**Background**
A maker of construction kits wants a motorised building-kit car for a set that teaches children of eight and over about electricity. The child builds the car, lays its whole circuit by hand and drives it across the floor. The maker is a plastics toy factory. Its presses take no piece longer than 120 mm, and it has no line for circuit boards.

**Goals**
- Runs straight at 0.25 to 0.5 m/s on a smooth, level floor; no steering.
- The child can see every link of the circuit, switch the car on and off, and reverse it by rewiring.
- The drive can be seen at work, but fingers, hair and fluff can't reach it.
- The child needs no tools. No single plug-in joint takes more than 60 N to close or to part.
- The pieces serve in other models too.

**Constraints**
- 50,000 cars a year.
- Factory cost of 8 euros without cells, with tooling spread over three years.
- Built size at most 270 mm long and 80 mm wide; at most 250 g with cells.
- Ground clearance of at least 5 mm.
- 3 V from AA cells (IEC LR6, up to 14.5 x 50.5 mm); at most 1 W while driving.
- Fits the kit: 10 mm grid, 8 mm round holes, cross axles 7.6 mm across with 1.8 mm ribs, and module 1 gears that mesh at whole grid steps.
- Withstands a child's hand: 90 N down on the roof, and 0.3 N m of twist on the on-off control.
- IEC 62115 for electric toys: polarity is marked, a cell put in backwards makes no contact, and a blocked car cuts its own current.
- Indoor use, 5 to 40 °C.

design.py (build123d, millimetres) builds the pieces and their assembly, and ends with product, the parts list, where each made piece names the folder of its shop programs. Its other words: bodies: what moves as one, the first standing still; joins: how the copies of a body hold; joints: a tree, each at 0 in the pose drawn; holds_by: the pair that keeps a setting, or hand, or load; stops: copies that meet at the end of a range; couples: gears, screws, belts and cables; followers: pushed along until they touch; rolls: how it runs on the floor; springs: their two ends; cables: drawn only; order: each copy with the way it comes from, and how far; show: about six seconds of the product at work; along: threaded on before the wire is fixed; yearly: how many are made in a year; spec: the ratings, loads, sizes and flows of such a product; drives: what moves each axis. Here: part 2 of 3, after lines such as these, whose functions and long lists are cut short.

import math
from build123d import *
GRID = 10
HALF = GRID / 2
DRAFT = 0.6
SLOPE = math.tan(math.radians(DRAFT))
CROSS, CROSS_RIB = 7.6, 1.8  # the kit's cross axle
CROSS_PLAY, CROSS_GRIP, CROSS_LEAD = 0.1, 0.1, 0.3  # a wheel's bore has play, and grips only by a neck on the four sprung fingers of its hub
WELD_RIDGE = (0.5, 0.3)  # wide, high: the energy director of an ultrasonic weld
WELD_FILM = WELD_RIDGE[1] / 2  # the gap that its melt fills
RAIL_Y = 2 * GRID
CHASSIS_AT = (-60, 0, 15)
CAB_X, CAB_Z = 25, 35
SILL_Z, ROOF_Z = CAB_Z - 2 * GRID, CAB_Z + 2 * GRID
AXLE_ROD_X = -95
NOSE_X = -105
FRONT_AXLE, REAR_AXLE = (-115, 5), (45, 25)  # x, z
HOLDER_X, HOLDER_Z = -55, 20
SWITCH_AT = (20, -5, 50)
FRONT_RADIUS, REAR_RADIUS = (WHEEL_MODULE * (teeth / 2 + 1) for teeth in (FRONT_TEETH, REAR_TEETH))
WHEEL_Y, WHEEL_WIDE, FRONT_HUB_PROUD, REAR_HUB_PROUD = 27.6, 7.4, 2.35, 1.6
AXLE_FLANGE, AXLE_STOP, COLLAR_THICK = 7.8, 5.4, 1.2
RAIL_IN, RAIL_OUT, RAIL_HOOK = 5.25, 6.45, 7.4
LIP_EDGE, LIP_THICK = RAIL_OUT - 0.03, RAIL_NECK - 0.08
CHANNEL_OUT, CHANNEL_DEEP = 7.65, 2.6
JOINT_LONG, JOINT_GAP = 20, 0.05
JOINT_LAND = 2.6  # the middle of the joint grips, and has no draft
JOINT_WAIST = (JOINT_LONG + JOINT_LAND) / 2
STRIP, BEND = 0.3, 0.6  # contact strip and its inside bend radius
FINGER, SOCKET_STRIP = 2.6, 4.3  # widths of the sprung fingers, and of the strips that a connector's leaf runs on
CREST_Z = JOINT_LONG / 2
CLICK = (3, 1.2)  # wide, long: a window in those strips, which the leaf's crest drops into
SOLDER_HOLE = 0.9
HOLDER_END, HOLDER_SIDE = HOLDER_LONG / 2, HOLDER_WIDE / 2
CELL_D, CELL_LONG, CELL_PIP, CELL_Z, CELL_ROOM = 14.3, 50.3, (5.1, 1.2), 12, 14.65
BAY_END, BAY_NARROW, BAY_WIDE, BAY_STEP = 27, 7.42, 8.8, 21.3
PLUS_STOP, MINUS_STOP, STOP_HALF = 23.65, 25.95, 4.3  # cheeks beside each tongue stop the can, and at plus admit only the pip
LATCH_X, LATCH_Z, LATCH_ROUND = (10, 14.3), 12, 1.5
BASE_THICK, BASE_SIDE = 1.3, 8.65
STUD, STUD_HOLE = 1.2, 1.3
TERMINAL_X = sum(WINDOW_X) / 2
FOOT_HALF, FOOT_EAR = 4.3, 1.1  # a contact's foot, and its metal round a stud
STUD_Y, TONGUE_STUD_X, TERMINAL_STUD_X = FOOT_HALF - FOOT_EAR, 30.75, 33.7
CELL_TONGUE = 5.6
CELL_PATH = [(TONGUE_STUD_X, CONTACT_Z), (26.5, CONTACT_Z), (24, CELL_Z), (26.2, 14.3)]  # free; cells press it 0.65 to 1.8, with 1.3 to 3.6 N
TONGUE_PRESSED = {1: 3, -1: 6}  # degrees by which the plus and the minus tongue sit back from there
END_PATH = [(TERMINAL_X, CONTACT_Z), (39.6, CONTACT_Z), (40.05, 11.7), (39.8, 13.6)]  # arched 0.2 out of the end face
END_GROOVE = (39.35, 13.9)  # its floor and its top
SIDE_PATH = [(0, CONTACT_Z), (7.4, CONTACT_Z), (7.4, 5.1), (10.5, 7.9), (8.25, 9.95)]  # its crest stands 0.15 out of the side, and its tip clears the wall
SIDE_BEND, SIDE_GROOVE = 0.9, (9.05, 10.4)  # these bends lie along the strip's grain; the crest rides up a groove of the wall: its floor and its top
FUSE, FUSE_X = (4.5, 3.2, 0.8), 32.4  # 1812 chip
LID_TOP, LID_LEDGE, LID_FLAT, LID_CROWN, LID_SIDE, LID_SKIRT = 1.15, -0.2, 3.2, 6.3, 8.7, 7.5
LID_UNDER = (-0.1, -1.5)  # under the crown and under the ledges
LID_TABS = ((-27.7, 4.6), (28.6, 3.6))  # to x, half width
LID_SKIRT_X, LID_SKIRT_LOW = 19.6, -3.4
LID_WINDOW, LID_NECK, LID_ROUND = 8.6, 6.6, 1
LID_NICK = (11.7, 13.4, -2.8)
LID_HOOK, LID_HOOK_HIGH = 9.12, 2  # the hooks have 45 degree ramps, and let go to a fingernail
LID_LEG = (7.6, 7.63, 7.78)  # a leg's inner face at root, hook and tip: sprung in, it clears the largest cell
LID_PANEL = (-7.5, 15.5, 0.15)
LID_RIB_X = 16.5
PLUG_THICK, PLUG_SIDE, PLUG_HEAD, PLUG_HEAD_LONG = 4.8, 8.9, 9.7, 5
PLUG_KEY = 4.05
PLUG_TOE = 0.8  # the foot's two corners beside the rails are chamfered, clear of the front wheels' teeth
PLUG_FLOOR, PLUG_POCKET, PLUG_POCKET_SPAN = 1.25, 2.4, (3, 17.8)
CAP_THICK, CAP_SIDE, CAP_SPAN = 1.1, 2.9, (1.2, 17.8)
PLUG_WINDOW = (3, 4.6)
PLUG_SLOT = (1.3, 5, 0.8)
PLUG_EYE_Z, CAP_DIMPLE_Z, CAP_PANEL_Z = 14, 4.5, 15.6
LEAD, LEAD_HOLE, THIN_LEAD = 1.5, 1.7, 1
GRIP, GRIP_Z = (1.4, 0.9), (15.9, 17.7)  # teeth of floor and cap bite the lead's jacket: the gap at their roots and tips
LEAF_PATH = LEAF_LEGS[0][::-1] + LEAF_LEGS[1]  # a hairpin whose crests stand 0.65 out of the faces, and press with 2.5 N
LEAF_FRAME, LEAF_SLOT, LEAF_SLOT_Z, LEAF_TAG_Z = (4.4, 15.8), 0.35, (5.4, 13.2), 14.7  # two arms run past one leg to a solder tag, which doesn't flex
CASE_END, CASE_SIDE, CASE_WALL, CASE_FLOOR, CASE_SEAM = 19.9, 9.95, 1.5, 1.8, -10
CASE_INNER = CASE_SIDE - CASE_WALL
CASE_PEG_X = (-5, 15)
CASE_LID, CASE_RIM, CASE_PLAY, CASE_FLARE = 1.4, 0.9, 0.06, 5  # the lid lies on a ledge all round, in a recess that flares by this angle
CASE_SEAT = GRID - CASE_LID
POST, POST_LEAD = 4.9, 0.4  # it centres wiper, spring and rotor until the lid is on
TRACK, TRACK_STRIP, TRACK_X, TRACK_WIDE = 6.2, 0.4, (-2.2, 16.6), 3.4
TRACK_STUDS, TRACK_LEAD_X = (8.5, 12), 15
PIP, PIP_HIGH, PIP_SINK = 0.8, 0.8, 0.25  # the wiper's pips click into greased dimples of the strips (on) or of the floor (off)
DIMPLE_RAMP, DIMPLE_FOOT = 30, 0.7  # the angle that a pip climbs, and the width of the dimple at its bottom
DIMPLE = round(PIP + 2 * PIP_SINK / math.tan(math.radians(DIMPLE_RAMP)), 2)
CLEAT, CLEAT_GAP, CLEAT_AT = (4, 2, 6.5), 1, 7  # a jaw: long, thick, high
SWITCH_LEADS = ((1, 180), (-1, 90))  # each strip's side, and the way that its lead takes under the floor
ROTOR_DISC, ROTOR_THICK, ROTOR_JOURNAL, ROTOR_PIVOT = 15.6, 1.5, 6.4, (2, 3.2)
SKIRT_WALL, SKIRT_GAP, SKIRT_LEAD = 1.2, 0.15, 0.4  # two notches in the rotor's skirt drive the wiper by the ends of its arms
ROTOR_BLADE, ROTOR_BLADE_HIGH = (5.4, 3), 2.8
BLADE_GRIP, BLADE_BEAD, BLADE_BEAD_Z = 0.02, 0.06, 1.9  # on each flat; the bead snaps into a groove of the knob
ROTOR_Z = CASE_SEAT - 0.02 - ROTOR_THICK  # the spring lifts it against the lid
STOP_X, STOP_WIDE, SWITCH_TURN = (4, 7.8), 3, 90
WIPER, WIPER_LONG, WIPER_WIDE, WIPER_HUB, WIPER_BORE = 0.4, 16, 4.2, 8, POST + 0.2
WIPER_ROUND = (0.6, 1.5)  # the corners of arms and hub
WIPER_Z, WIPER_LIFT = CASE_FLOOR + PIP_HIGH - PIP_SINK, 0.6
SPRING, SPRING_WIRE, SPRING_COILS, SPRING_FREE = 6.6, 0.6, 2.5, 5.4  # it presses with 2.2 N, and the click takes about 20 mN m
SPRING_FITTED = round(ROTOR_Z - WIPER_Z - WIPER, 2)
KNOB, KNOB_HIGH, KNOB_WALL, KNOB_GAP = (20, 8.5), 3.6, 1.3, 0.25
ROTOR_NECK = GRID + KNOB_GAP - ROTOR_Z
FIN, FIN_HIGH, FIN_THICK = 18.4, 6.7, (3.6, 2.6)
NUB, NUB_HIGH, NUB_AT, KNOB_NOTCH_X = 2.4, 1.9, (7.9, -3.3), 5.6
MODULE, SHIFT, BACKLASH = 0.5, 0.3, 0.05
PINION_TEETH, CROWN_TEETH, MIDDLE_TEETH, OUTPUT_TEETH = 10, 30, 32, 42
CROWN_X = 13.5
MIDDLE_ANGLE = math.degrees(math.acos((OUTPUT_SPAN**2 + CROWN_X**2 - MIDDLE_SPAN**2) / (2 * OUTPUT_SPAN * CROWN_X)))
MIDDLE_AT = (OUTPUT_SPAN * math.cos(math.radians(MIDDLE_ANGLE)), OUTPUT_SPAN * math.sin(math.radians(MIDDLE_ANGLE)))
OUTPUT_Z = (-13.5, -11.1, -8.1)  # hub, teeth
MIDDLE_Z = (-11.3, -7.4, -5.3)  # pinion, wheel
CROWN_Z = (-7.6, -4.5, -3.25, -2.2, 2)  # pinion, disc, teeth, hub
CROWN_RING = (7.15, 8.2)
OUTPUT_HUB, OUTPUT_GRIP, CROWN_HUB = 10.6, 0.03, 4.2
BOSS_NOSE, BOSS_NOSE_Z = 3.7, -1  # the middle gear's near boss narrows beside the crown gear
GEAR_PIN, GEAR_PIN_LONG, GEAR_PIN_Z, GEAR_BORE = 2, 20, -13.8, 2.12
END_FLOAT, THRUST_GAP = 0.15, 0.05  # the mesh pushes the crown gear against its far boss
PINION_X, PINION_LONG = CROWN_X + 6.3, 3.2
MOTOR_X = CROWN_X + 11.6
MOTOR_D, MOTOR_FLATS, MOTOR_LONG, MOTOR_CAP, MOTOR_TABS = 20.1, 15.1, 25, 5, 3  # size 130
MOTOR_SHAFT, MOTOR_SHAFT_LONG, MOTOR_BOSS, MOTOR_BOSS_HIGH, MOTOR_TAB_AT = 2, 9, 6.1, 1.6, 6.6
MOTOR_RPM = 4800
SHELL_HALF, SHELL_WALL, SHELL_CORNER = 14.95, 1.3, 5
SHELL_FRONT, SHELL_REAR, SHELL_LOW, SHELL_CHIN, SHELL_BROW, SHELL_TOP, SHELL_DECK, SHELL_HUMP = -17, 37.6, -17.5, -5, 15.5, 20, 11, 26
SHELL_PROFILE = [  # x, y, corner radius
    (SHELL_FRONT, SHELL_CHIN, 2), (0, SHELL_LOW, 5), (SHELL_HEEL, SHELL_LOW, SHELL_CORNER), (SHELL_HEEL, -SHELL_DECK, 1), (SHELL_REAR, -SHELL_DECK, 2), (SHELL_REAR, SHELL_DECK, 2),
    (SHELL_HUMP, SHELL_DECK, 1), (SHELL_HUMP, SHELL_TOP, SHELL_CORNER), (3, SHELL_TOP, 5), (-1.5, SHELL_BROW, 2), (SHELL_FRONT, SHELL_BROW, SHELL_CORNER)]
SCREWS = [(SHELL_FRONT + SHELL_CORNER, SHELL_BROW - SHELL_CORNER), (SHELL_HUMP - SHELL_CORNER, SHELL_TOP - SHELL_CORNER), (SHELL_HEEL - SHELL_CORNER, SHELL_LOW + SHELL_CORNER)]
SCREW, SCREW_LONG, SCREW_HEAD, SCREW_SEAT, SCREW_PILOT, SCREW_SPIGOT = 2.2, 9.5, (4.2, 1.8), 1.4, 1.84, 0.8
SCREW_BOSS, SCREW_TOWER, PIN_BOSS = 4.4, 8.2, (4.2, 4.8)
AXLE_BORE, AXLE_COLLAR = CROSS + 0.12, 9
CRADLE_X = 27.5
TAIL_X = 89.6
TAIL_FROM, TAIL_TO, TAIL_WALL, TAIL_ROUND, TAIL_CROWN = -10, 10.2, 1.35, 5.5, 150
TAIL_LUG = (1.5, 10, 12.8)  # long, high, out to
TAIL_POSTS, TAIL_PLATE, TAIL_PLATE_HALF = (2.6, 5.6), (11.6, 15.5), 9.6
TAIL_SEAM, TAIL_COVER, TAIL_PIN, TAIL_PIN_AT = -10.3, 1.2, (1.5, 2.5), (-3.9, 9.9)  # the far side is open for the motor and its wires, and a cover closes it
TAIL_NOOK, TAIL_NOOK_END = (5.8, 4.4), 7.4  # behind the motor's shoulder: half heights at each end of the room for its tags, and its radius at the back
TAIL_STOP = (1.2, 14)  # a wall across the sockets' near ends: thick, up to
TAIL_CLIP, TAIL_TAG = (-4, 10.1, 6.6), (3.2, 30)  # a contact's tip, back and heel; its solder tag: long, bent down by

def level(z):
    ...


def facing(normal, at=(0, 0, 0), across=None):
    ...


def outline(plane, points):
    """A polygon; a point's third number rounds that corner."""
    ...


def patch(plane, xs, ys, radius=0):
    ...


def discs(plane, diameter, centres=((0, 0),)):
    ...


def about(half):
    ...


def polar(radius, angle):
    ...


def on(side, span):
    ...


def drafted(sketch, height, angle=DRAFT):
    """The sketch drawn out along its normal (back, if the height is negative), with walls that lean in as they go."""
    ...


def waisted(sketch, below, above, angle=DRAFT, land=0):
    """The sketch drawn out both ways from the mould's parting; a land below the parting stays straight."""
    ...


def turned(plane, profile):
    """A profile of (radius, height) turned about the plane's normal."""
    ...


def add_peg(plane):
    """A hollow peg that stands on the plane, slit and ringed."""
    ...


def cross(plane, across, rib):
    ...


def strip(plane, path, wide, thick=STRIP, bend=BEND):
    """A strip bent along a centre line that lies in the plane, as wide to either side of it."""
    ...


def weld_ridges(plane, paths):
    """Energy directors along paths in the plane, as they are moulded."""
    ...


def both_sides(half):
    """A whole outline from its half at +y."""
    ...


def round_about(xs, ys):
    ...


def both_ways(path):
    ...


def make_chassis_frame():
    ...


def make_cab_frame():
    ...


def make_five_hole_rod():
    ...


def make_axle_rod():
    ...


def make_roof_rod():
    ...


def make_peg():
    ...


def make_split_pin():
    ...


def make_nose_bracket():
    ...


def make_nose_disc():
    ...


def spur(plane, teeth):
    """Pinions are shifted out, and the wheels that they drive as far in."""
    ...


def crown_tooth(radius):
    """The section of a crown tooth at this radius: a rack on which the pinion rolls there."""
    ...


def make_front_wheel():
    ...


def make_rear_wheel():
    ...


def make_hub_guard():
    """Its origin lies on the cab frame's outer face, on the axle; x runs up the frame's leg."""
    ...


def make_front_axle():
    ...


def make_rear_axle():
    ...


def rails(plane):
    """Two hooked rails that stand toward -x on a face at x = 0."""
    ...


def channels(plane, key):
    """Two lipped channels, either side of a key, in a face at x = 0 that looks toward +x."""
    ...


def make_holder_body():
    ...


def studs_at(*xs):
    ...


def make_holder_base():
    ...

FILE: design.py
def lid_nicks(side):
    face = Plane.XZ.offset(-side * LID_SIDE)
    return [cut for end in (1, -1) for cut in drafted(patch(face, on(end, LID_NICK[:2]), (LID_NICK[2], LID_TOP)), side * (LID_SIDE - LID_CROWN - 0.2), 0)]


def make_holder_lid():
    """Its origin lies level with the top of the holder."""
    catch = LATCH_Z - JOINT_LONG - 0.05
    (front, front_half), (rear, rear_half) = LID_TABS
    plan = [(front, front_half), (0.2 - BAY_END, front_half), (0.2 - BAY_END, LID_NECK), (-LID_SKIRT_X, LID_NECK), (-LID_SKIRT_X, HOLDER_SIDE),
            (LID_SKIRT_X, HOLDER_SIDE), (LID_SKIRT_X, LID_NECK), (BAY_END - 0.2, LID_NECK), (BAY_END - 0.2, rear_half), (rear, rear_half)]
    under = [(LID_FLAT, LID_UNDER[0]), (LID_CROWN - 0.7, LID_UNDER[1]), (LID_SIDE, LID_UNDER[1]), (LID_SIDE, LID_LEDGE), (LID_CROWN, LID_LEDGE)]
    with BuildPart() as lid:
        with BuildSketch(Plane.YZ) as section:
            with BuildLine():
                Polyline(*under[::-1], *((-y, z) for y, z in under))
                Line((-LID_FLAT, LID_TOP), (LID_FLAT, LID_TOP))
                for side in (1, -1):
                    TangentArc((side * LID_FLAT, LID_TOP), (side * LID_CROWN, LID_LEDGE), tangent=(side, 0))
            make_face()
            fillet([section.vertices().sort_by_distance((y, LID_LEDGE, 0))[0] for y in about(LID_SIDE)], LID_ROUND)
        extrude(section.sketch, rear, both=True)
        with BuildSketch(Plane.YZ.offset(LID_PANEL[0])) as panel:
            add(outline(Plane.XY, [(-LID_CROWN, LID_LEDGE), (LID_CROWN, LID_LEDGE), (LID_CROWN - 1.2, LID_TOP + LID_PANEL[2], 2.8), (1.2 - LID_CROWN, LID_TOP + LID_PANEL[2], 2.8)]))
            add(patch(Plane.XY, about(LID_CROWN - 0.6), (LID_LEDGE, 0)), mode=Mode.SUBTRACT)
        extrude(panel.sketch, LID_PANEL[1] - LID_PANEL[0])
        for end in (1, -1):  # the tabs pass over the end blocks
            extrude(patch(Plane.XY, on(end, (BAY_END - 0.2, HOLDER_END)), about(HOLDER_SIDE)), -GRID, mode=Mode.SUBTRACT)
        extrude(outline(Plane.XY, plan + [(x, -y) for x, y in plan[::-1]]), GRID, both=True, mode=Mode.INTERSECT)
        for side in (1, -1):
            skirt = [(LID_SKIRT, LID_UNDER[1]), (LID_SKIRT + 0.04, LID_SKIRT_LOW), (LID_SIDE, LID_SKIRT_LOW), (LID_SIDE, LID_UNDER[1])]
            leg = [*zip(LID_LEG, (LID_SKIRT_LOW, catch - 0.7, catch - LID_HOOK_HIGH)), (LID_SIDE, catch - LID_HOOK_HIGH), (LID_HOOK, catch - 0.7),
                   (LID_HOOK, catch + BAY_WIDE - LID_HOOK), (LID_SIDE, catch + BAY_WIDE - LID_SIDE), (LID_SIDE, LID_SKIRT_LOW)]
            for end in (1, -1):
                for profile, (start, stop) in ((skirt, on(end, (LID_WINDOW, LID_SKIRT_X))), (leg, on(end, (LATCH_X[0] + 0.2, LATCH_X[1] - 0.2)))):
                    extrude(outline(Plane.YZ.offset(start), [(side * y, z) for y, z in profile]), stop - start)
            add(lid_nicks(side), mode=Mode.SUBTRACT)
        with BuildSketch() as scallops:  # the cell shows in them
            with BuildLine():
                ThreePointArc((-LID_WINDOW, LID_SKIRT), (0, LID_NECK), (LID_WINDOW, LID_SKIRT))
                Polyline((-LID_WINDOW, LID_SKIRT), (-LID_WINDOW, HOLDER_SIDE), (LID_WINDOW, HOLDER_SIDE), (LID_WINDOW, LID_SKIRT))
            make_face()
            mirror(about=Plane.XZ)
        extrude(scallops.sketch, GRID, both=True, mode=Mode.SUBTRACT)
        for x in about(LID_RIB_X):  # they keep the cell in its cradles
            extrude(patch(Plane.XY, (x - 0.5, x + 0.5), about(LID_FLAT - 0.5)), CELL_Z - CELL_D / 2 + CELL_ROOM - JOINT_LONG)
    return lid.part


def cell_path(end):
    corner = Vector(CELL_PATH[1])
    return CELL_PATH[:2] + [tuple(corner + (Vector(point) - corner).rotate(Axis.Z, -TONGUE_PRESSED[end]))[:2] for point in CELL_PATH[2:]]


def add_foot(*xs):
    """The plate by which a contact lies on the studs at these x."""
    extrude(patch(level(BASE_THICK), (xs[0] - FOOT_EAR, TERMINAL_X + FINGER / 2 if TERMINAL_STUD_X in xs else xs[0] + FOOT_EAR), about(FOOT_HALF)), STRIP)
    extrude(discs(level(BASE_THICK), STUD_HOLE, studs_at(*xs)), STRIP, mode=Mode.SUBTRACT)


def add_terminal():
    """A T of strip with a finger in each side window and one in the end face."""
    add(strip(Plane.YZ.offset(TERMINAL_X), both_ways(SIDE_PATH), FINGER, STRIP, SIDE_BEND))
    add(strip(Plane.XZ, END_PATH, SOCKET_STRIP))
    extrude(patch(facing((1, 0, 0), (END_GROOVE[0], 0, CREST_Z), (0, 1, 0)), *(about(size / 2) for size in CLICK), 0.15), 2, mode=Mode.SUBTRACT)


def make_minus_contact():
    with BuildPart() as contact:
        add_terminal()
        add(strip(Plane.XZ, cell_path(-1), CELL_TONGUE))
        add_foot(TONGUE_STUD_X, TERMINAL_STUD_X)
    return contact.part


def make_plus_terminal():
    with BuildPart() as terminal:
        add_terminal()
        add_foot(TERMINAL_STUD_X)
    return terminal.part


def make_plus_contact():
    with BuildPart() as contact:
        add(strip(Plane.XZ, cell_path(1), CELL_TONGUE))
        add_foot(TONGUE_STUD_X)
    return contact.part


def make_cell():
    r, pip, shoulder = CELL_D / 2, CELL_PIP[0] / 2, CELL_LONG - CELL_PIP[1]
    with BuildPart() as cell:
        revolve(outline(Plane.XZ, [(0, 0), (r - 0.4, 0), (r, 0.5), (r, shoulder - 0.5), (r - 0.4, shoulder), (pip, shoulder), (pip, CELL_LONG), (0, CELL_LONG)]), Axis.Z)
    return cell.part


def make_fuse():
    with BuildPart() as fuse:
        Box(*FUSE, align=(Align.CENTER, Align.CENTER, Align.MIN))
    return fuse.part


# ---- Connector: rails on the face x = 0, channels in the other, the lead at the top

def plug_flanks():
    return [cut for side in (1, -1) for cut in drafted(patch(Plane.XY, (-1, PLUG_THICK + 1), on(side, (PLUG_SIDE - 0.1, PLUG_HEAD + 1))), JOINT_LONG - PLUG_HEAD_LONG)]


def grip_jaw(side, back):
    """The section of the floor's jaw (side -1) or the cap's: its teeth, closed off at the depth back."""
    teeth = [(PLUG_THICK / 2 + side * GRIP[k % 2] / 2, GRIP_Z[0] + k * (GRIP_Z[1] - GRIP_Z[0]) / 4) for k in range(5)]
    return teeth + [(back, z) for z in GRIP_Z[::-1]]


def plug_pocket():
    """The cap's seat, the rooms of leaf and lead, and the window and eye in the floor."""
    face, half = Plane.YZ.offset(PLUG_THICK), PLUG_POCKET - 0.05
    return (drafted(patch(face, about(CAP_SIDE + 0.05), (CAP_SPAN[0] - 0.05, CAP_SPAN[1] + 0.05)), -CAP_THICK - WELD_FILM, 0)
            + drafted(patch(face, about(PLUG_POCKET), (PLUG_POCKET_SPAN[0], GRIP_Z[0] + 0.05)), PLUG_FLOOR - PLUG_THICK)
            + drafted(outline(Plane.XZ.offset(-half), grip_jaw(-1, PLUG_THICK)), 2 * half, 0)
            + drafted(patch(face, about(half), (GRIP_Z[1], PLUG_POCKET_SPAN[1])), -(PLUG_THICK + GRIP[0]) / 2, 0)
            + drafted(patch(face, about(PLUG_WINDOW[0] / 2), (CREST_Z - PLUG_WINDOW[1] / 2, CREST_Z + PLUG_WINDOW[1] / 2)), -PLUG_THICK - 0.2, 0)
            + drafted(discs(face, STUD_HOLE, [(0, PLUG_EYE_Z)]), -PLUG_THICK - 0.2, 0))


def make_connector_body():
    middle = PLUG_THICK / 2
    with BuildPart() as body:
        add(waisted(patch(level(JOINT_WAIST), (0, PLUG_THICK), about(PLUG_HEAD), 0.4), JOINT_WAIST, JOINT_LONG - JOINT_WAIST))
        add(plug_flanks(), mode=Mode.SUBTRACT)
        for side in (1, -1):
            extrude(outline(Plane.XZ.offset(side * RAIL_HOOK), [(0, 0), (PLUG_TOE, 0), (0, PLUG_TOE)]), side * HALF, mode=Mode.SUBTRACT)
        add(rails(level(JOINT_WAIST)))
        add(channels(facing((0, 0, 1), (PLUG_THICK, 0, JOINT_WAIST)), PLUG_KEY), mode=Mode.SUBTRACT)
        add(plug_pocket(), mode=Mode.SUBTRACT)
        extrude(discs(level(JOINT_LONG), LEAD_HOLE, [(middle, 0)]), PLUG_POCKET_SPAN[1] - JOINT_LONG, mode=Mode.SUBTRACT)
        for z, way in ((0, 1), (JOINT_LONG, -1)):
            extrude(patch(level(z), (middle - PLUG_SLOT[0] / 2, middle + PLUG_SLOT[0] / 2), about(PLUG_SLOT[1] / 2)), way * PLUG_SLOT[2], mode=Mode.SUBTRACT)
    return body.part


def make_connector_cap():
    """Its outer face looks along z; y runs along the connector from its foot."""
    thick, inner, seam, window_top = CAP_THICK - 0.05, PLUG_THICK - CAP_THICK, CAP_SIDE - WELD_RIDGE[0] / 2, CREST_Z + PLUG_WINDOW[1] / 2
    with BuildPart() as cap:
        extrude(patch(Plane.XY, about(CAP_SIDE), CAP_SPAN), thick)
        extrude(patch(Plane.XY, about(PLUG_WINDOW[0] / 2), (window_top - PLUG_WINDOW[1], window_top)), thick, mode=Mode.SUBTRACT)
        extrude(discs(level(thick), STUD, [(0, CAP_DIMPLE_Z)]), -thick, mode=Mode.SUBTRACT)
        extrude(patch(level(thick), about(PLUG_WINDOW[0] / 2), (CAP_PANEL_Z - 1.1, CAP_PANEL_Z + 1.1)), -0.1, mode=Mode.SUBTRACT)
        extrude(outline(Plane.YZ, [(z, x - inner) for x, z in grip_jaw(1, inner)]), LEAD, both=True)
        extrude(patch(Plane.XY, about(PLUG_POCKET - 0.2), (window_top, LEAF_SLOT_Z[1] + 0.1)), PLUG_FLOOR + STRIP + 0.02 - inner)  # holds the solder tag down
        add(weld_ridges(facing((0, 0, -1), across=(-1, 0, 0)), [[(x, y) for y in CAP_SPAN] for x in about(seam)]))
    return cap.part


def make_connector_leaf():
    floor = Plane.YZ.offset(PLUG_FLOOR)
    with BuildPart() as leaf:
        with BuildSketch(floor) as frame:
            add(patch(Plane.XY, about(PLUG_POCKET - 0.1), LEAF_FRAME))
            add(patch(Plane.XY, about(FINGER / 2 + LEAF_SLOT), LEAF_SLOT_Z), mode=Mode.SUBTRACT)
            add(discs(Plane.XY, SOLDER_HOLE, [(0, LEAF_TAG_Z)]), mode=Mode.SUBTRACT)
        extrude(frame.sketch, STRIP)
        add(strip(Plane.XZ, LEAF_PATH, FINGER))
    return leaf.part


# ---- Switch, about the knob's axis

def dimple(plane):
    deep = (DIMPLE - DIMPLE_FOOT) / 2 * math.tan(math.radians(DIMPLE_RAMP))
    return turned(plane, [(0, 0), (DIMPLE / 2, 0), (DIMPLE_FOOT / 2, -deep), (0, -deep)])


def switch_recess(play=0):
    """The reach of the lid's recess along x and y."""
    return (CASE_SEAM + play, CASE_END - CASE_RIM - play), about(CASE_SIDE - CASE_RIM - play)


def make_switch_case():
    rear, ledge = CASE_END - CASE_WALL, CASE_WALL - CASE_RIM
    post, bore, top = POST / 2, ROTOR_PIVOT[0] / 2 + 0.1, ROTOR_Z - 0.1
    with BuildPart() as case:
        add(waisted(patch(level(HALF), about(CASE_END), about(CASE_SIDE)), HALF, HALF))
        add(drafted(patch(level(CASE_SEAT - WELD_FILM), *switch_recess()), CASE_LID + WELD_FILM, -CASE_FLARE), mode=Mode.SUBTRACT)
        add(drafted(patch(level(CASE_SEAT), (CASE_SEAM + ledge, rear), about(CASE_INNER)), CASE_FLOOR - CASE_SEAT), mode=Mode.SUBTRACT)
        add(drafted(patch(Plane.XY, (-rear, CASE_SEAM - CASE_WALL), about(CASE_INNER)), CASE_SEAT), mode=Mode.SUBTRACT)
        add(turned(Plane.XY, [(0, CASE_FLOOR), (post, CASE_FLOOR), (post - 0.06, top - POST_LEAD), (post - POST_LEAD, top), (0, top)]))
        add(turned(Plane.XY, [(0, 0), (bore + 0.06, 0), (bore, HALF), (bore, top - POST_LEAD), (bore + POST_LEAD, top), (0, top)]), mode=Mode.SUBTRACT)
        for y in about(TRACK):
            extrude(patch(level(CASE_FLOOR), (TRACK_X[0] - 0.05, TRACK_X[1] + 0.05), (y - TRACK_WIDE / 2 - 0.05, y + TRACK_WIDE / 2 + 0.05)), -TRACK_STRIP, mode=Mode.SUBTRACT)
            extrude(discs(level(CASE_FLOOR - TRACK_STRIP), STUD, [(x, y) for x in TRACK_STUDS]), TRACK_STRIP)
            extrude(discs(Plane.XY, LEAD_HOLE, [(TRACK_LEAD_X, y)]), CASE_FLOOR, mode=Mode.SUBTRACT)
        add([dimple(facing((0, 0, 1), (x, 0, CASE_FLOOR))) for x in about(TRACK)], mode=Mode.SUBTRACT)
        long, thick, high = CLEAT
        for side, angle in SWITCH_LEADS:  # cleats grip the leads ahead of the solder
            under = Plane.XY.rotated((0, 0, angle)).shift_origin((TRACK_LEAD_X, side * TRACK, 0))
            for jaw in (1, -1):
                add(drafted(patch(under, (CLEAT_AT - long / 2, CLEAT_AT + long / 2), on(jaw, (CLEAT_GAP / 2, CLEAT_GAP / 2 + thick))), -high))
        for x in CASE_PEG_X:
            add_peg(facing((0, -1, 0), (x, -CASE_SIDE, HALF), (1, 0, 0)))
    return case.part


def make_switch_lid():
    """Its origin lies in its underside."""
    bore = ROTOR_JOURNAL / 2 + 0.1
    with BuildPart() as lid:
        extrude(patch(Plane.XY, *switch_recess(CASE_PLAY)), CASE_LID)
        add(turned(Plane.XY, [(0, 0), (bore + 0.3, 0), (bore, 0.3), (bore, CASE_LID), (0, CASE_LID)]), mode=Mode.SUBTRACT)
        add(weld_ridges(facing((0, 0, -1), across=(1, 0, 0)), [round_about(*switch_recess(CASE_PLAY + WELD_RIDGE[0] / 2))]))
        extrude(discs(level(CASE_LID), NUB, [NUB_AT]), NUB_HIGH)
        extrude(patch(Plane.XY, STOP_X, about(STOP_WIDE / 2)), SKIRT_GAP - ROTOR_THICK)
        for way in (1, -1):
            add(drafted(discs(Plane.XY, 2 * STUD, [(TRACK_STUDS[1], way * TRACK)]), CASE_FLOOR + 0.03 - CASE_SEAT))  # keeps a strip on its studs
    return lid.part


def blade_section(foot, half, high, lead):
    """The rotor's blade, or its socket in the knob, with a bead on each flat."""
    side = [(half, 0), (half, BLADE_BEAD_Z - 0.3), (half + BLADE_BEAD, BLADE_BEAD_Z), (half, BLADE_BEAD_Z + 0.4), (half - lead, high)]
    return outline(Plane.YZ, [(y, foot + z) for y, z in side] + [(-y, foot + z) for y, z in side[::-1]])


def skirt_notches():
    foot, top, half = CASE_FLOOR + SKIRT_GAP - ROTOR_Z, WIPER_Z + WIPER + WIPER_LIFT + 0.1 - ROTOR_Z, WIPER_WIDE / 2 + 0.08
    side = [(half + SKIRT_LEAD, foot), (half, foot + SKIRT_LEAD), (half, top)]
    return drafted(outline(Plane.XZ.offset(-ROTOR_DISC / 2), side + [(-x, z) for x, z in side[::-1]]), ROTOR_DISC, 0)


def make_switch_rotor():
    """Its origin lies in the disc's underside, against the spring."""
    flank, (pivot, long) = STOP_WIDE / 2 + 0.02, ROTOR_PIVOT
    with BuildPart() as rotor:
        with BuildSketch() as skirt:
            Circle(ROTOR_DISC / 2)
            Circle(ROTOR_DISC / 2 - SKIRT_WALL, mode=Mode.SUBTRACT)
        add(drafted(skirt.sketch, CASE_FLOOR + SKIRT_GAP - ROTOR_Z))
        add(skirt_notches(), mode=Mode.SUBTRACT)
        with BuildSketch() as disc:
            Circle(ROTOR_DISC / 2)
            add(patch(Plane.XY, (-flank, ROTOR_DISC), (-ROTOR_DISC, flank)), mode=Mode.SUBTRACT)  # a quarter turn between its stops
            Circle(STOP_X[0] - 0.25)
        extrude(disc.sketch, ROTOR_THICK)
        extrude(discs(Plane.XY, ROTOR_JOURNAL), ROTOR_NECK)
        extrude(blade_section(ROTOR_NECK, ROTOR_BLADE[1] / 2, ROTOR_BLADE_HIGH, 0.3), ROTOR_BLADE[0] / 2, both=True)
        add(turned(Plane.XY, [(0, 0), (pivot / 2, 0), (pivot / 2, POST_LEAD - long), (pivot / 2 - POST_LEAD, -long), (0, -long)]))
    return rotor.part


def make_switch_wiper():
    with BuildPart() as wiper:
        with BuildSketch() as blank:
            RectangleRounded(WIPER_WIDE, WIPER_LONG, WIPER_ROUND[0])
            RectangleRounded(WIPER_HUB, WIPER_HUB, WIPER_ROUND[1])
            Circle(WIPER_BORE / 2, mode=Mode.SUBTRACT)
        extrude(blank.sketch, WIPER)
        for z, mode in ((0, Mode.ADD), (WIPER, Mode.SUBTRACT)):
            add([turned(facing((0, 0, -1), (0, y, z)), [(0, 0), (PIP / 2 + PIP_HIGH, 0), (PIP / 2, PIP_HIGH), (0, PIP_HIGH)]) for y in about(TRACK)], mode=mode)
    return wiper.part


def make_switch_spring():
    with BuildPart() as spring:
        extrude(discs(Plane.XY, SPRING), SPRING_FITTED)
        extrude(discs(Plane.XY, SPRING - 2 * SPRING_WIRE), SPRING_FITTED, mode=Mode.SUBTRACT)
    return spring.part


def make_switch_contact():
    with BuildPart() as contact:
        with BuildSketch() as blank:
            add(patch(Plane.XY, TRACK_X, about(TRACK_WIDE / 2), 0.4))
            with Locations(*((x, 0) for x in TRACK_STUDS)):
                Circle(STUD_HOLE / 2, mode=Mode.SUBTRACT)
            with Locations((TRACK_LEAD_X, 0)):
                Circle(LEAD / 2, mode=Mode.SUBTRACT)
            Circle(DIMPLE_FOOT / 2, mode=Mode.SUBTRACT)
        extrude(blank.sketch, TRACK_STRIP)
        add(dimple(level(TRACK_STRIP)), mode=Mode.SUBTRACT)
    return contact.part


def make_switch_knob():
    radius = FIN**2 / 8 / FIN_HIGH + FIN_HIGH / 2
    centre = KNOB_HIGH + FIN_HIGH - radius
    with BuildPart() as knob:
        with BuildSketch() as plan:
            SlotOverall(*KNOB)
        add(drafted(plan.sketch, KNOB_HIGH))
        fillet(knob.edges().group_by(Axis.Z)[-1], 0.3)
        fin = turned(Plane.XZ.shift_origin((0, 0, centre)), [(0, -FIN_THICK[0] / 2), (radius, -FIN_THICK[1] / 2, 1), (radius, FIN_THICK[1] / 2, 1), (0, FIN_THICK[0] / 2)])
        add(fin.split(level(KNOB_HIGH)))
        with BuildSketch() as hollow:
            SlotOverall(KNOB[0] - 2 * KNOB_WALL, KNOB[1] - 2 * KNOB_WALL)
            Rectangle(ROTOR_BLADE[0] + 2 * KNOB_WALL, KNOB[1], mode=Mode.SUBTRACT)
            add(patch(Plane.XY, (KNOB_NOTCH_X - KNOB_WALL, KNOB[0]), (-KNOB[1], NUB_AT[1] + NUB / 2 + KNOB_WALL)), mode=Mode.SUBTRACT)
        extrude(hollow.sketch, KNOB_HIGH - KNOB_WALL, mode=Mode.SUBTRACT)
        extrude(blade_section(0, ROTOR_BLADE[1] / 2 - BLADE_GRIP, ROTOR_BLADE_HIGH + 0.1, 0.02), ROTOR_BLADE[0] / 2 + 0.02, both=True, mode=Mode.SUBTRACT)
        extrude(patch(Plane.XY, (KNOB_NOTCH_X, KNOB[0]), (-KNOB[1], NUB_AT[1] + NUB / 2 + 0.02)), NUB_HIGH + 0.1, mode=Mode.SUBTRACT)
    return knob.part


# ---- Motor unit

def can_section(plane, across, flats, lean=DRAFT):
    """A circle with two flats, which lean in from x = 0 toward either side."""
    drop = across * math.tan(math.radians(lean))
    with BuildSketch(plane) as sketch:
        Circle(across / 2)
        Polygon(*((side * x, side * y) for side in (1, -1) for x, y in ((across, flats / 2 - drop), (0, flats / 2), (-across, flats / 2 - drop))), align=None, mode=Mode.INTERSECT)
    return sketch.sketch


def along_motor(x):
    return facing((1, 0, 0), (x, 0, 0), (0, 0, 1))


def tail_opening(side):
    """Where the tail cap passes through a shell's rear wall: it is round on the near side, and square on the far."""
    xs, high = (SHELL_REAR - SHELL_WALL - 0.3, SHELL_REAR + 2), MOTOR_FLATS + 2 * TAIL_WALL + 0.1
    if side > 0:
        return drafted(can_section(along_motor(xs[0]), MOTOR_D + 2 * TAIL_WALL + 0.1, high), xs[1] - xs[0], 0)
    return drafted(patch(Plane.XY, xs, about(high / 2)), TAIL_SEAM - WELD_FILM - TAIL_COVER - 0.1)


def add_shell(side):
    """What both shells have; side is 1 for the near one."""
    deep = SHELL_HALF - SHELL_WALL
    profile = outline(Plane.XY, SHELL_PROFILE)
    with BuildSketch() as room:
        add(profile)
        offset(amount=-SHELL_WALL)
        for x in (MOTOR_X - SHELL_WALL - MOTOR_D / 2 * SLOPE, CRADLE_X):  # cross walls that cradle the motor
            add(patch(Plane.XY, (x, x + SHELL_WALL), (SHELL_LOW, SHELL_DECK + SHELL_WALL)), mode=Mode.SUBTRACT)
    add(drafted(profile, side * SHELL_HALF))
    add(drafted(room.sketch, side * deep), mode=Mode.SUBTRACT)
    extrude(discs(along_motor(MOTOR_X), MOTOR_BOSS + 0.2), -SHELL_WALL - 0.4, mode=Mode.SUBTRACT)
    extrude(can_section(along_motor(CRADLE_X - 0.4), MOTOR_D + 0.1, MOTOR_FLATS + 0.2), SHELL_WALL + 0.8, mode=Mode.SUBTRACT)
    add(tail_opening(side), mode=Mode.SUBTRACT)
    extrude(discs(level(side * deep), AXLE_BORE), side * SHELL_WALL, mode=Mode.SUBTRACT)
    for y in about(GRID):
        add_peg(facing((0, 0, side), (0, y, side * SHELL_HALF)))
    return deep


def make_near_shell():
    with BuildPart() as shell:
        deep = add_shell(1)
        middle, crown = MIDDLE_Z[-1] + END_FLOAT, CROWN_Z[-1] + 2 * END_FLOAT
        add(drafted(discs(level(BOSS_NOSE_Z), BOSS_NOSE, [MIDDLE_AT]), middle - BOSS_NOSE_Z))
        for at, foot, z in ((MIDDLE_AT, BOSS_NOSE_Z, middle), ((CROWN_X, 0), crown, crown)):
            add(drafted(discs(level(deep), PIN_BOSS[1], [at]), foot - deep))
            add(drafted(discs(level(z), GEAR_PIN + 0.22, [at]), GEAR_PIN_Z + GEAR_PIN_LONG + END_FLOAT - z), mode=Mode.SUBTRACT)
        add(drafted(discs(level(deep), SCREW_BOSS + 0.3, SCREWS), -deep - SCREW_SPIGOT))
        add(drafted(discs(level(-SCREW_SPIGOT), SCREW_PILOT, SCREWS), SCREW_LONG), mode=Mode.SUBTRACT)
    return shell.part


def make_far_shell():
    with BuildPart() as shell:
        deep = add_shell(-1)
        for at, z in ((MIDDLE_AT, MIDDLE_Z[0] - END_FLOAT), ((CROWN_X, 0), CROWN_Z[0] - THRUST_GAP)):
            add(drafted(discs(level(-deep), PIN_BOSS[0], [at]), z + deep))
            extrude(discs(level(z), GEAR_PIN - 0.02, [at]), GEAR_PIN_Z - z, mode=Mode.SUBTRACT)
        add(drafted(discs(level(-deep), SCREW_TOWER, SCREWS), deep))
        seat = -SCREW_SPIGOT - SCREW_SEAT
        add(drafted(discs(level(-SHELL_HALF), SCREW_HEAD[0] + 0.8, SCREWS), SHELL_HALF + seat), mode=Mode.SUBTRACT)
        extrude(discs(Plane.XY, SCREW + 0.2, SCREWS), seat, mode=Mode.SUBTRACT)
        extrude(discs(Plane.XY, SCREW_BOSS + 0.1, SCREWS), -SCREW_SPIGOT, mode=Mode.SUBTRACT)  # locates the near shell's bosses
    return shell.part

def make_output_gear():
    hub, wide = OUTPUT_Z[1] - OUTPUT_Z[0], OUTPUT_Z[2] - OUTPUT_Z[1]
    with BuildPart() as gear:
        extrude(discs(Plane.XY, OUTPUT_HUB), hub)
        extrude(spur(level(hub), OUTPUT_TEETH), wide)
        with BuildSketch(level(hub)) as dish:
            Circle(MODULE * OUTPUT_TEETH / 2 - 2.2)
            Circle(OUTPUT_HUB / 2, mode=Mode.SUBTRACT)
        extrude(dish.sketch, wide / 2, mode=Mode.SUBTRACT)
        extrude(cross(Plane.XY, CROSS + CROSS_PLAY, CROSS_RIB - OUTPUT_GRIP), hub + wide, mode=Mode.SUBTRACT)
        add(drafted(cross(level(hub + wide - CROSS_LEAD), CROSS + CROSS_PLAY, CROSS_RIB - OUTPUT_GRIP), CROSS_LEAD, -30), mode=Mode.SUBTRACT)
        extrude(discs(Plane.XY, AXLE_STOP + 0.2), hub + wide, mode=Mode.SUBTRACT)  # passes over the wheel's stop
    return gear.part


def make_middle_gear():
    wheel, top = (z - MIDDLE_Z[0] for z in MIDDLE_Z[1:])
    with BuildPart() as gear:
        extrude(spur(Plane.XY, PINION_TEETH), wheel)
        extrude(spur(level(wheel), MIDDLE_TEETH), top - wheel)
        extrude(discs(Plane.XY, GEAR_BORE), top, mode=Mode.SUBTRACT)
    return gear.part


def make_crown_gear():
    back, face, _, top = (z - CROWN_Z[0] for z in CROWN_Z[1:])
    with BuildPart() as tooth:
        loft([crown_tooth(radius) for radius in (CROWN_RING[0], sum(CROWN_RING) / 2, CROWN_RING[1] - 0.05)], ruled=True)
    with BuildPart() as gear:
        extrude(spur(Plane.XY, PINION_TEETH), back)
        extrude(discs(level(back), 2 * CROWN_RING[1]), face - back)
        with PolarLocations(0, CROWN_TEETH):
            add(tooth.part)
        add(drafted(discs(level(face), CROWN_HUB), top - face))
        extrude(discs(Plane.XY, GEAR_BORE), top, mode=Mode.SUBTRACT)
    return gear.part


def make_motor_pinion():
    with BuildPart() as pinion:
        extrude(spur(Plane.XY, PINION_TEETH), PINION_LONG)
        extrude(discs(Plane.XY, MOTOR_SHAFT - 0.06), PINION_LONG, mode=Mode.SUBTRACT)
    return pinion.part


def make_gear_pin():
    with BuildPart() as pin:
        extrude(discs(Plane.XY, GEAR_PIN), GEAR_PIN_LONG)
        chamfer(pin.edges().filter_by(GeomType.CIRCLE), 0.2)
    return pin.part


def make_screw():
    r, (head, high) = SCREW / 2, SCREW_HEAD
    with BuildPart() as screw:
        revolve(outline(Plane.XZ, [(0, -SCREW_LONG), (0.2, -SCREW_LONG), (r, 0.8 * SCREW - SCREW_LONG), (r, 0), (head / 2, 0), (head / 2, high, 0.8), (0, high)]), Axis.Z)
        extrude(cross(level(high), SCREW, 0.5), -1, mode=Mode.SUBTRACT)
    return screw.part


def make_motor():
    with BuildPart() as motor:
        extrude(can_section(Plane.XY, MOTOR_D, MOTOR_FLATS, 0), MOTOR_CAP - MOTOR_LONG)
        fillet(motor.edges().group_by(Axis.Z)[-1], 0.9)
        extrude(can_section(level(MOTOR_CAP - MOTOR_LONG), MOTOR_D - 1, MOTOR_FLATS - 1, 0), -MOTOR_CAP)  # brush cap
        extrude(discs(Plane.XY, MOTOR_BOSS), MOTOR_BOSS_HIGH)
        extrude(discs(level(-MOTOR_LONG), MOTOR_BOSS), -MOTOR_TABS / 2)
        extrude(discs(level(MOTOR_BOSS_HIGH), MOTOR_SHAFT + 0.04), -2 * MOTOR_BOSS_HIGH - 1, mode=Mode.SUBTRACT)
        for x in about(MOTOR_TAB_AT):
            extrude(patch(level(-MOTOR_LONG), (x - 0.2, x + 0.2), about(1)), -MOTOR_TABS)
    return motor.part


def make_motor_shaft():
    with BuildPart() as shaft:
        extrude(discs(level(MOTOR_SHAFT_LONG), MOTOR_SHAFT), -MOTOR_SHAFT_LONG - MOTOR_BOSS_HIGH - 0.9)
        chamfer(shaft.edges().group_by(Axis.Z)[-1], 0.2)
    return shaft.part


def make_capacitor():
    """A ceramic bead whose legs are bent to the motor's tags."""
    wire, drop = 0.5, 4.3
    reach = MOTOR_TAB_AT - 0.2 - wire / 2
    with BuildPart() as capacitor:
        with BuildLine() as legs:
            FilletPolyline((-reach, 0.5), (-reach, 1 - drop), (-reach + 2, -drop), (reach - 2, -drop), (reach, 1 - drop), (reach, 0.5), radius=1)
        sweep(discs(facing((0, 1, 0), (-reach, 0.5, 0)), wire), legs.line)
        extrude(patch(Plane.XY, about(2), (-drop - 1.1, 1.1 - drop), 0.9), 1, both=True)
    return capacitor.part


def tail_rooms():
    """The rooms of motor and wires. A shoulder behind the can stops any size 130, whether its brush cap is flush or stepped."""
    shoulder, back, high, r = REAR_AXLE[0] + MOTOR_X + MOTOR_LONG + 0.1 - TAIL_X, TAIL_TO - TAIL_WALL, MOTOR_FLATS / 2 + 0.18, MOTOR_D / 2 + 0.18
    mouth = TAIL_FROM - 1
    with BuildPart() as near:
        add(drafted(outline(Plane.XY, both_sides([(mouth, high), (shoulder, high), (shoulder, TAIL_NOOK[0]), (back - 0.9, TAIL_NOOK[0]), (back, TAIL_NOOK[1])])), r + 0.1))
        add(turned(Plane.YZ, [(0, mouth), (r, mouth), (r, shoulder), (TAIL_NOOK_END, back), (0, back)]), mode=Mode.INTERSECT)
    far = outline(Plane.XY, both_sides([(mouth, high), (-TAIL_POSTS[0], high), (-TAIL_POSTS[0], TAIL_PLATE[0]), (back, TAIL_PLATE[0], 1)]))
    return [near.part, *drafted(far, TAIL_SEAM, -DRAFT)]


def tail_hook_rooms():
    """The wide part of the sockets' channels, which tapers from the far end to the stop."""
    rooms = [patch(Plane.XY, on(side, (PLUG_KEY, CHANNEL_OUT)), on(up, (TAIL_PLATE[1] - CHANNEL_DEEP, TAIL_PLATE[1] - LIP_THICK))) for side in (1, -1) for up in (1, -1)]
    return [core for room in rooms for core in drafted(room, JOINT_LONG / 2 + 0.02) + drafted(room, TAIL_SEAM, -DRAFT)]


def make_tail_cap():
    (low, high), end, (stop, stop_top) = TAIL_PLATE, JOINT_LONG / 2, TAIL_STOP
    flat, deck, groove = MOTOR_FLATS / 2 + TAIL_WALL, low + TAIL_WALL, SOCKET_STRIP / 2 + 0.1
    with BuildPart() as cap:
        extrude(can_section(along_motor(TAIL_FROM), MOTOR_D + 2 * TAIL_WALL, 2 * flat), TAIL_TO + 1 - TAIL_FROM)
        extrude(discs(Plane.XZ, 2 * TAIL_CROWN, [(TAIL_TO - TAIL_CROWN, 0)]), MOTOR_D, both=True, mode=Mode.INTERSECT)
        fillet(cap.faces().sort_by(Axis.X)[-1].edges(), TAIL_ROUND)
        add(drafted(patch(Plane.XY, (TAIL_FROM, MOTOR_D), about(MOTOR_D)), MOTOR_D), mode=Mode.INTERSECT)
        add(drafted(patch(Plane.XY, (TAIL_FROM, TAIL_FROM + TAIL_LUG[0]), about(TAIL_LUG[1] / 2)), TAIL_LUG[2]))  # the shells trap this lug and the cover's
        add(waisted(outline(Plane.XY, both_sides([(TAIL_FROM, flat), (-TAIL_POSTS[1], flat), (-TAIL_POSTS[1], deck), (TAIL_TO, deck, 1)])), -TAIL_SEAM, TAIL_WALL))  # round the wires
        for up in (1, -1):
            with BuildSketch() as stand:
                add(patch(Plane.XY, about(TAIL_PLATE_HALF), on(up, TAIL_PLATE), 0.4))
                for side in (1, -1):
                    add(patch(Plane.XY, on(side, TAIL_POSTS), on(up, (0, low))))
            add(waisted(stand.sketch, -TAIL_SEAM, end))
            add(drafted(patch(level(end), about(TAIL_PLATE_HALF - 0.15), on(up, (low + 0.15, stop_top)), 0.3), stop))
            for side in (1, -1):
                slot = patch(level(JOINT_LAND / 2), on(side, (PLUG_KEY, LIP_EDGE)), on(up, (high - LIP_THICK - 0.1, high + 1)))
                add(waisted(slot, JOINT_LAND / 2 - TAIL_SEAM, end - JOINT_LAND / 2, -DRAFT, JOINT_LAND), mode=Mode.SUBTRACT)
            add(waisted(patch(Plane.XY, about(groove), on(up, (high - STRIP, high + 1))), -TAIL_SEAM, end, -DRAFT), mode=Mode.SUBTRACT)
            extrude(patch(level(TAIL_SEAM), about(groove + 0.15), on(up, (low - 1, high))), BEND + STRIP + 0.1, mode=Mode.SUBTRACT)  # for the contact's back
            extrude(discs(level(TAIL_SEAM), TAIL_PIN[0] + 0.1, [(TAIL_PIN_AT[0], up * TAIL_PIN_AT[1])]), TAIL_PIN[1] + 0.3, mode=Mode.SUBTRACT)
        add(tail_rooms() + tail_hook_rooms(), mode=Mode.SUBTRACT)
    return cap.part


def make_tail_cover():
    """Its inner face lies at z = 0. Its tongues keep the contacts on their sockets."""
    (low, high), (pin, long), wall = TAIL_PLATE, TAIL_PIN, TAIL_WALL / 2
    flat, post, deck, key, front = MOTOR_FLATS / 2 + TAIL_WALL - 0.15, 0.1 - TAIL_POSTS[1], low + 1, PLUG_KEY - 0.45, TAIL_FROM + 0.1
    seams = [[(front + 0.2, flat - 0.45), (post + 0.4, flat - 0.45), (post + 0.4, low + 0.6), (-TAIL_POSTS[0], low + 0.6)],
             [(TAIL_POSTS[0], low + 0.6), (TAIL_TO - wall - 0.5, low + 0.6), (TAIL_TO - wall, low), (TAIL_TO - wall, 0)]]
    with BuildPart() as cover:
        extrude(outline(Plane.XY, both_sides([(front, flat), (post, flat), (post, deck), (-key, deck), (-key, high - STRIP), (key, high - STRIP), (key, deck), (TAIL_TO - 0.1, deck, 0.8)])), -TAIL_COVER)
        extrude(patch(Plane.XY, (front, TAIL_FROM + TAIL_LUG[0] - 0.1), about(TAIL_LUG[1] / 2)), -TAIL_LUG[2] - TAIL_SEAM)
        for up in (1, -1):
            add(turned(facing((0, 0, 1), (TAIL_PIN_AT[0], up * TAIL_PIN_AT[1], 0)), [(0, 0), (pin / 2, 0), (pin / 2, long - 0.3), (pin / 2 - 0.3, long), (0, long)]))
            add(weld_ridges(Plane.XY, [[(x, up * y) for x, y in seam] for seam in seams]))
    return cover.part


def tail_clip_path():
    """Across the car, and up: the jaws lie on the socket's plate, and the lower one ends in the solder tag."""
    (tip, back, heel), (run, drop) = TAIL_CLIP, polar(TAIL_TAG[0], math.radians(TAIL_TAG[1]))
    low, high = TAIL_PLATE[0] - STRIP / 2, TAIL_PLATE[1] - STRIP / 2
    return [(tip, high), (back, high), (back, low), (heel, low), (heel - run, low - drop)]


def tail_tag():
    """The hole in the solder tag, across the car and up."""
    heel, tip = (Vector(point) for point in tail_clip_path()[-2:])
    return tuple(tip + (heel - tip).normalized() * (SOLDER_HOLE + STRIP))[:2]


def make_tail_contact():
    run, drop = polar(1, math.radians(TAIL_TAG[1]))
    with BuildPart() as clip:
        add(strip(Plane.YZ, tail_clip_path(), SOCKET_STRIP))
        extrude(patch(level(TAIL_PLATE[1]), *(about(size / 2) for size in CLICK), 0.15), -STRIP, mode=Mode.SUBTRACT)
        extrude(discs(facing((0, -drop, run), (0, *tail_tag())), SOLDER_HOLE), STRIP, both=True, mode=Mode.SUBTRACT)
    return clip.part


# ---- Places. The front wheels are the smaller by less than their axle is lower, so the chassis stands nose up.

RUN, RISE = (rear - front for rear, front in zip(REAR_AXLE, FRONT_AXLE))
NOSE_UP = math.degrees(math.atan2(RISE, RUN) - math.asin((REAR_RADIUS - FRONT_RADIUS) / math.hypot(RUN, RISE)))
STANCE = Pos(REAR_AXLE[0], 0, REAR_RADIUS) * Rot(0, NOSE_UP, 0) * Pos(-REAR_AXLE[0], 0, -REAR_AXLE[1])
BACK, FORE, FAR, NEAR, UP, DOWN = (1, 0, 0), (-1, 0, 0), (0, 1, 0), (0, -1, 0), (0, 0, 1), (0, 0, -1)


def place(origin, z=UP, x=BACK):
    return STANCE * Location(Plane(origin, x_dir=x, z_dir=z))


def at(*point):
    return [round(value, 3) for value in (STANCE * Pos(*point)).position]


def way(direction):
    return [round(value, 5) for value in Vector(direction).normalized().rotate(Axis.Y, NOSE_UP)]


def meshed(turn, teeth, mate_teeth, bearing):
    """How far a gear is turned to mesh with one that is turned so far; bearing is the way from that one to this."""
    return bearing + 180 + 180 / mate_teeth - (turn - bearing) * teeth / mate_teeth


MIDDLE_TURN = meshed(0, OUTPUT_TEETH, PINION_TEETH, MIDDLE_ANGLE)
CROWN_TURN = meshed(MIDDLE_TURN, MIDDLE_TEETH, PINION_TEETH, math.degrees(math.atan2(-MIDDLE_AT[1], CROWN_X - MIDDLE_AT[0])))
PINION_TURN = (CROWN_TURN * CROWN_TEETH + 180) / PINION_TEETH

SIDES = about(RAIL_Y)  # near, far
UNIT = place((REAR_AXLE[0], 0, REAR_AXLE[1]), NEAR)
MOTOR_FRONT = REAR_AXLE[0] + MOTOR_X
MOTOR = place((MOTOR_FRONT, 0, REAR_AXLE[1]), FORE, FAR)
SWITCH = place(SWITCH_AT)
HOLDERS = [place((HOLDER_X, y, HOLDER_Z)) for y in SIDES]
PLUG_FRONT, PLUG_REAR = HOLDER_X - HOLDER_END - JOINT_GAP - PLUG_THICK, HOLDER_X + HOLDER_END + JOINT_GAP
TAIL_FACE = TAIL_PLATE[1] + JOINT_GAP
TAIL = place((TAIL_X, 0, REAR_AXLE[1]), NEAR)
RED_PLUGS = [place((x, y, HOLDER_Z)) for x, y in ((PLUG_FRONT, RAIL_Y), (PLUG_REAR, -RAIL_Y), (PLUG_REAR, RAIL_Y))]
RED_PLUGS += [place((TAIL_X, -JOINT_LONG / 2, REAR_AXLE[1] + TAIL_FACE), FAR, UP)]
BLACK_PLUGS = [place((PLUG_FRONT, -RAIL_Y, HOLDER_Z)), place((TAIL_X, -JOINT_LONG / 2, REAR_AXLE[1] - TAIL_FACE), FAR, DOWN)]
CAP = Location(Plane((PLUG_THICK - CAP_THICK, 0, 0), x_dir=FAR, z_dir=BACK))
PEGS = ([place((AXLE_ROD_X + GRID, y, GRID)) for y in SIDES]
        + [place((x, y, z), BACK, FAR) for x, z in ((-GRID, SILL_Z), (0, SILL_Z), (0, ROOF_Z)) for y in SIDES]
        + [place((CAB_X + 2 * GRID, y, ROOF_Z), FAR) for y in about(RAIL_Y - HALF)])

if __name__ == "__main__":
    cab_frame, five_hole_rod, axle_rod, peg, split_pin = make_cab_frame(), make_five_hole_rod(), make_axle_rod(), make_peg(), make_split_pin()
    front_wheel, rear_wheel, hub_guard = make_front_wheel(), make_rear_wheel(), make_hub_guard()
    holder_body, holder_base, holder_lid, cell, fuse = make_holder_body(), make_holder_base(), make_holder_lid(), make_cell(), make_fuse()
    minus_contact, plus_contact, plus_terminal = make_minus_contact(), make_plus_contact(), make_plus_terminal()
    connector_body, connector_cap, connector_leaf = make_connector_body(), make_connector_cap(), make_connector_leaf()
    switch_contact, tail_contact, gear_pin, screw = make_switch_contact(), make_tail_contact(), make_gear_pin(), make_screw()
    assembly = Compound(children=[
        place(CHASSIS_AT) * make_chassis_frame(),  # Chassis frame-1
        *[place((CAB_X, y, CAB_Z), NEAR) * cab_frame for y in SIDES],  # Cab frame
        *[place((-HALF, 0, z), BACK, FAR) * five_hole_rod for z in (SILL_Z, ROOF_Z)],  # Five-hole rod
        *[place((AXLE_ROD_X, y, FRONT_AXLE[1]), NEAR) * axle_rod for y in SIDES],  # Axle rod
        place((CAB_X + 2 * GRID, 0, ROOF_Z), BACK, FAR) * make_roof_rod(),  # Roof rod-1
        *[spot * peg for spot in PEGS],  # Peg
        *[place((NOSE_X, y, HOLDER_Z), BACK, UP) * split_pin for y in SIDES],  # Split pin
        place((NOSE_X, 0, HOLDER_Z)) * make_nose_bracket(),  # Nose bracket-1
        place((NOSE_X - 3 * HALF, 0, SILL_Z + GRID), FORE, NEAR) * make_nose_disc(),  # Nose disc-1
        place((FRONT_AXLE[0], 0, FRONT_AXLE[1]), UP, NEAR) * make_front_axle(),  # Front axle-1
        *[place((FRONT_AXLE[0], side * WHEEL_Y, FRONT_AXLE[1]), (0, side, 0)) * front_wheel for side in (-1, 1)],  # Front wheel
        place((REAR_AXLE[0], 0, REAR_AXLE[1]), UP, NEAR) * make_rear_axle(),  # Rear axle-1
        *[place((REAR_AXLE[0], side * WHEEL_Y, REAR_AXLE[1]), (0, side, 0)) * rear_wheel for side in (-1, 1)],  # Rear wheel
        *[place((REAR_AXLE[0], side * (RAIL_Y + HALF), REAR_AXLE[1]), (0, side, 0), UP) * hub_guard for side in (-1, 1)],  # Hub guard
        *[spot * holder_base for spot in HOLDERS],  # Holder base
        *[spot * holder_body for spot in HOLDERS],  # Holder body
        *[spot * Pos(0, 0, JOINT_LONG) * holder_lid for spot in HOLDERS],  # Holder lid
        *[spot * Rot(0, 0, 180) * minus_contact for spot in HOLDERS],  # Minus contact
        *[spot * plus_contact for spot in HOLDERS],  # Plus contact
        *[spot * plus_terminal for spot in HOLDERS],  # Plus terminal
        *[spot * Pos(FUSE_X, 0, BASE_THICK + STRIP) * fuse for spot in HOLDERS],  # Fuse
        *[spot * Pos(PLUS_STOP + CELL_PIP[1] - CELL_LONG, 0, CELL_Z) * Rot(0, 90, 0) * cell for spot in HOLDERS],  # Cell
        *[spot * connector_body for spot in RED_PLUGS],  # Red connector
        *[spot * connector_body for spot in BLACK_PLUGS],  # Black connector
        *[spot * CAP * connector_cap for spot in RED_PLUGS],  # Red connector cap
        *[spot * CAP * connector_cap for spot in BLACK_PLUGS],  # Black connector cap
        *[spot * connector_leaf for spot in RED_PLUGS + BLACK_PLUGS],  # Connector leaf
        SWITCH * make_switch_case(),  # Switch case-1
        SWITCH * Pos(0, 0, CASE_SEAT) * make_switch_lid(),  # Switch lid-1
        *[SWITCH * Pos(0, y, CASE_FLOOR - TRACK_STRIP) * switch_contact for y in about(TRACK)],  # Switch contact
        SWITCH * Pos(0, 0, WIPER_Z) * make_switch_wiper(),  # Switch wiper-1
        SWITCH * Pos(0, 0, WIPER_Z + WIPER) * make_switch_spring(),  # Switch spring-1
        SWITCH * Pos(0, 0, ROTOR_Z) * make_switch_rotor(),  # Switch rotor-1
        SWITCH * Pos(0, 0, GRID + KNOB_GAP) * make_switch_knob(),  # Switch knob-1
        UNIT * make_near_shell(),  # Near shell-1
        UNIT * make_far_shell(),  # Far shell-1
        *[UNIT * Pos(x, y, -SCREW_SPIGOT - SCREW_SEAT) * Rot(180, 0, 0) * screw for x, y in SCREWS],  # Shell screw
        *[UNIT * Pos(x, y, GEAR_PIN_Z) * gear_pin for x, y in (MIDDLE_AT, (CROWN_X, 0))],  # Gear pin
        UNIT * Pos(0, 0, OUTPUT_Z[0]) * make_output_gear(),  # Output gear-1
        UNIT * Pos(*MIDDLE_AT, MIDDLE_Z[0]) * Rot(0, 0, MIDDLE_TURN) * make_middle_gear(),  # Middle gear-1
        UNIT * Pos(CROWN_X, 0, CROWN_Z[0]) * Rot(0, 0, CROWN_TURN) * make_crown_gear(),  # Crown gear-1
        place((REAR_AXLE[0] + PINION_X, 0, REAR_AXLE[1]), BACK, FAR) * Rot(0, 0, PINION_TURN) * make_motor_pinion(),  # Motor pinion-1
        MOTOR * make_motor(),  # Motor-1
        MOTOR * make_motor_shaft(),  # Motor shaft-1
        place((MOTOR_FRONT + MOTOR_LONG + 1.3, 0, REAR_AXLE[1]), BACK, FAR) * make_capacitor(),  # Capacitor-1
        TAIL * make_tail_cap(),  # Tail cap-1
        TAIL * Pos(0, 0, TAIL_SEAM - WELD_FILM) * make_tail_cover(),  # Tail cover-1
        *[place((TAIL_X, 0, REAR_AXLE[1]), z, x) * tail_contact for z, x in ((UP, BACK), (DOWN, FORE))],  # Tail contact
    ])

BLACK, MAGENTA, BLUE, YELLOW, RED, LIME = (f"{colour} plastic" for colour in ("#1d1d1f", "#cc3582", "#1f8fd6", "#f2d033", "#d2232a", "#b5bf2c"))
POM, BRONZE = "acetal (POM)", "phosphor bronze"
MOTOR_NAME = f"small brushed DC motor 130, 3 V, {MOTOR_RPM} rpm, 0.15 A idle, 1.1 A stalled"


def made(folder, material, finish, **words):
    return {"folder": folder, "material": material, "finish": finish, **words}


def put(copies, source=None, travel=15):
    step = {"put": [copies] if isinstance(copies, str) else copies}
    return {**step, "from": way(source), "travel": travel} if source else step


def both(name):
    return [f"{name}-1", f"{name}-2"]


def lead(diameter, colour, points):
    """A lead through these points of the chassis."""
    spots = [Vector(point) for point in points]
    steps = [(b - a).normalized() for a, b in zip(spots, spots[1:])]
    ways = [steps[0], *(a + b for a, b in zip(steps, steps[1:])), steps[-1]]
    ways[1], ways[-2] = steps[0], steps[-1]  # it leaves its ends straight
    return {"d": diameter, "finish": colour, "through": [["chassis", at(*spot), way(along)] for spot, along in zip(spots, ways)]}


def plug_tail(x, y):
    """From the solder tag of an upright connector out through its top."""
    return [(x + PLUG_THICK / 2, y, HOLDER_Z + z) for z in (LEAF_TAG_Z, JOINT_LONG + 1)]


def socket_tail(up):
    """Into the connector on the motor's upper or lower socket."""
    return [(TAIL_X, z - JOINT_LONG / 2, REAR_AXLE[1] + up * (TAIL_FACE + PLUG_THICK / 2)) for z in (JOINT_LONG + 1, LEAF_TAG_Z)]


def motor_wire(up, points):
    """Inside the tail cap: through these points about its origin to the tag of the upper or lower contact."""
    y, z = tail_tag()
    return [tuple(Vector(TAIL_X, 0, REAR_AXLE[1]) + point) for point in (*points, (3, y, up * (z - 0.75)), (0, y, up * (z - 0.75)))]


def switch_tail(side, angle):
    """From a contact strip down through the floor, round a quarter bend and through its cleat."""
    radius = CLEAT[2] - 1
    path = [(0, CASE_FLOOR - TRACK_STRIP / 2), *((radius - u, -v) for u, v in (polar(radius, math.radians(turn)) for turn in (0, 30, 60, 90))), (CLEAT_AT + CLEAT[0] / 2, -radius)]
    return [tuple(Vector(SWITCH_AT) + (TRACK_LEAD_X, side * TRACK, z) + polar(run, math.radians(angle))) for run, z in path]


CONNECTORS = [(f"{colour} connector-{k}", f"{colour} connector cap-{k}", f"Connector leaf-{before + k}")
              for colour, before, plugs in (("Red", 0, RED_PLUGS), ("Black", len(RED_PLUGS), BLACK_PLUGS)) for k in range(1, len(plugs) + 1)]
PEGGED = [("Chassis frame-1", "Axle rod-1"), ("Chassis frame-1", "Axle rod-2"), ("Chassis frame-1", "Five-hole rod-1"), ("Chassis frame-1", "Five-hole rod-1"),
          ("Five-hole rod-1", "Cab frame-1"), ("Five-hole rod-1", "Cab frame-2"), ("Five-hole rod-2", "Cab frame-1"), ("Five-hole rod-2", "Cab frame-2"),
          ("Roof rod-1", "Cab frame-1"), ("Roof rod-1", "Cab frame-2")]

product = {
    "name": "Motorised building-kit car",
    "yearly": 50000,
    "pieces": {
        "Chassis frame": made("chassis_frame", "ABS", BLACK),
        "Cab frame": made("cab_frame", "ABS", BLACK),
        "Five-hole rod": made("five_hole_rod", "ABS", MAGENTA),
        "Axle rod": made("axle_rod", "ABS", MAGENTA),
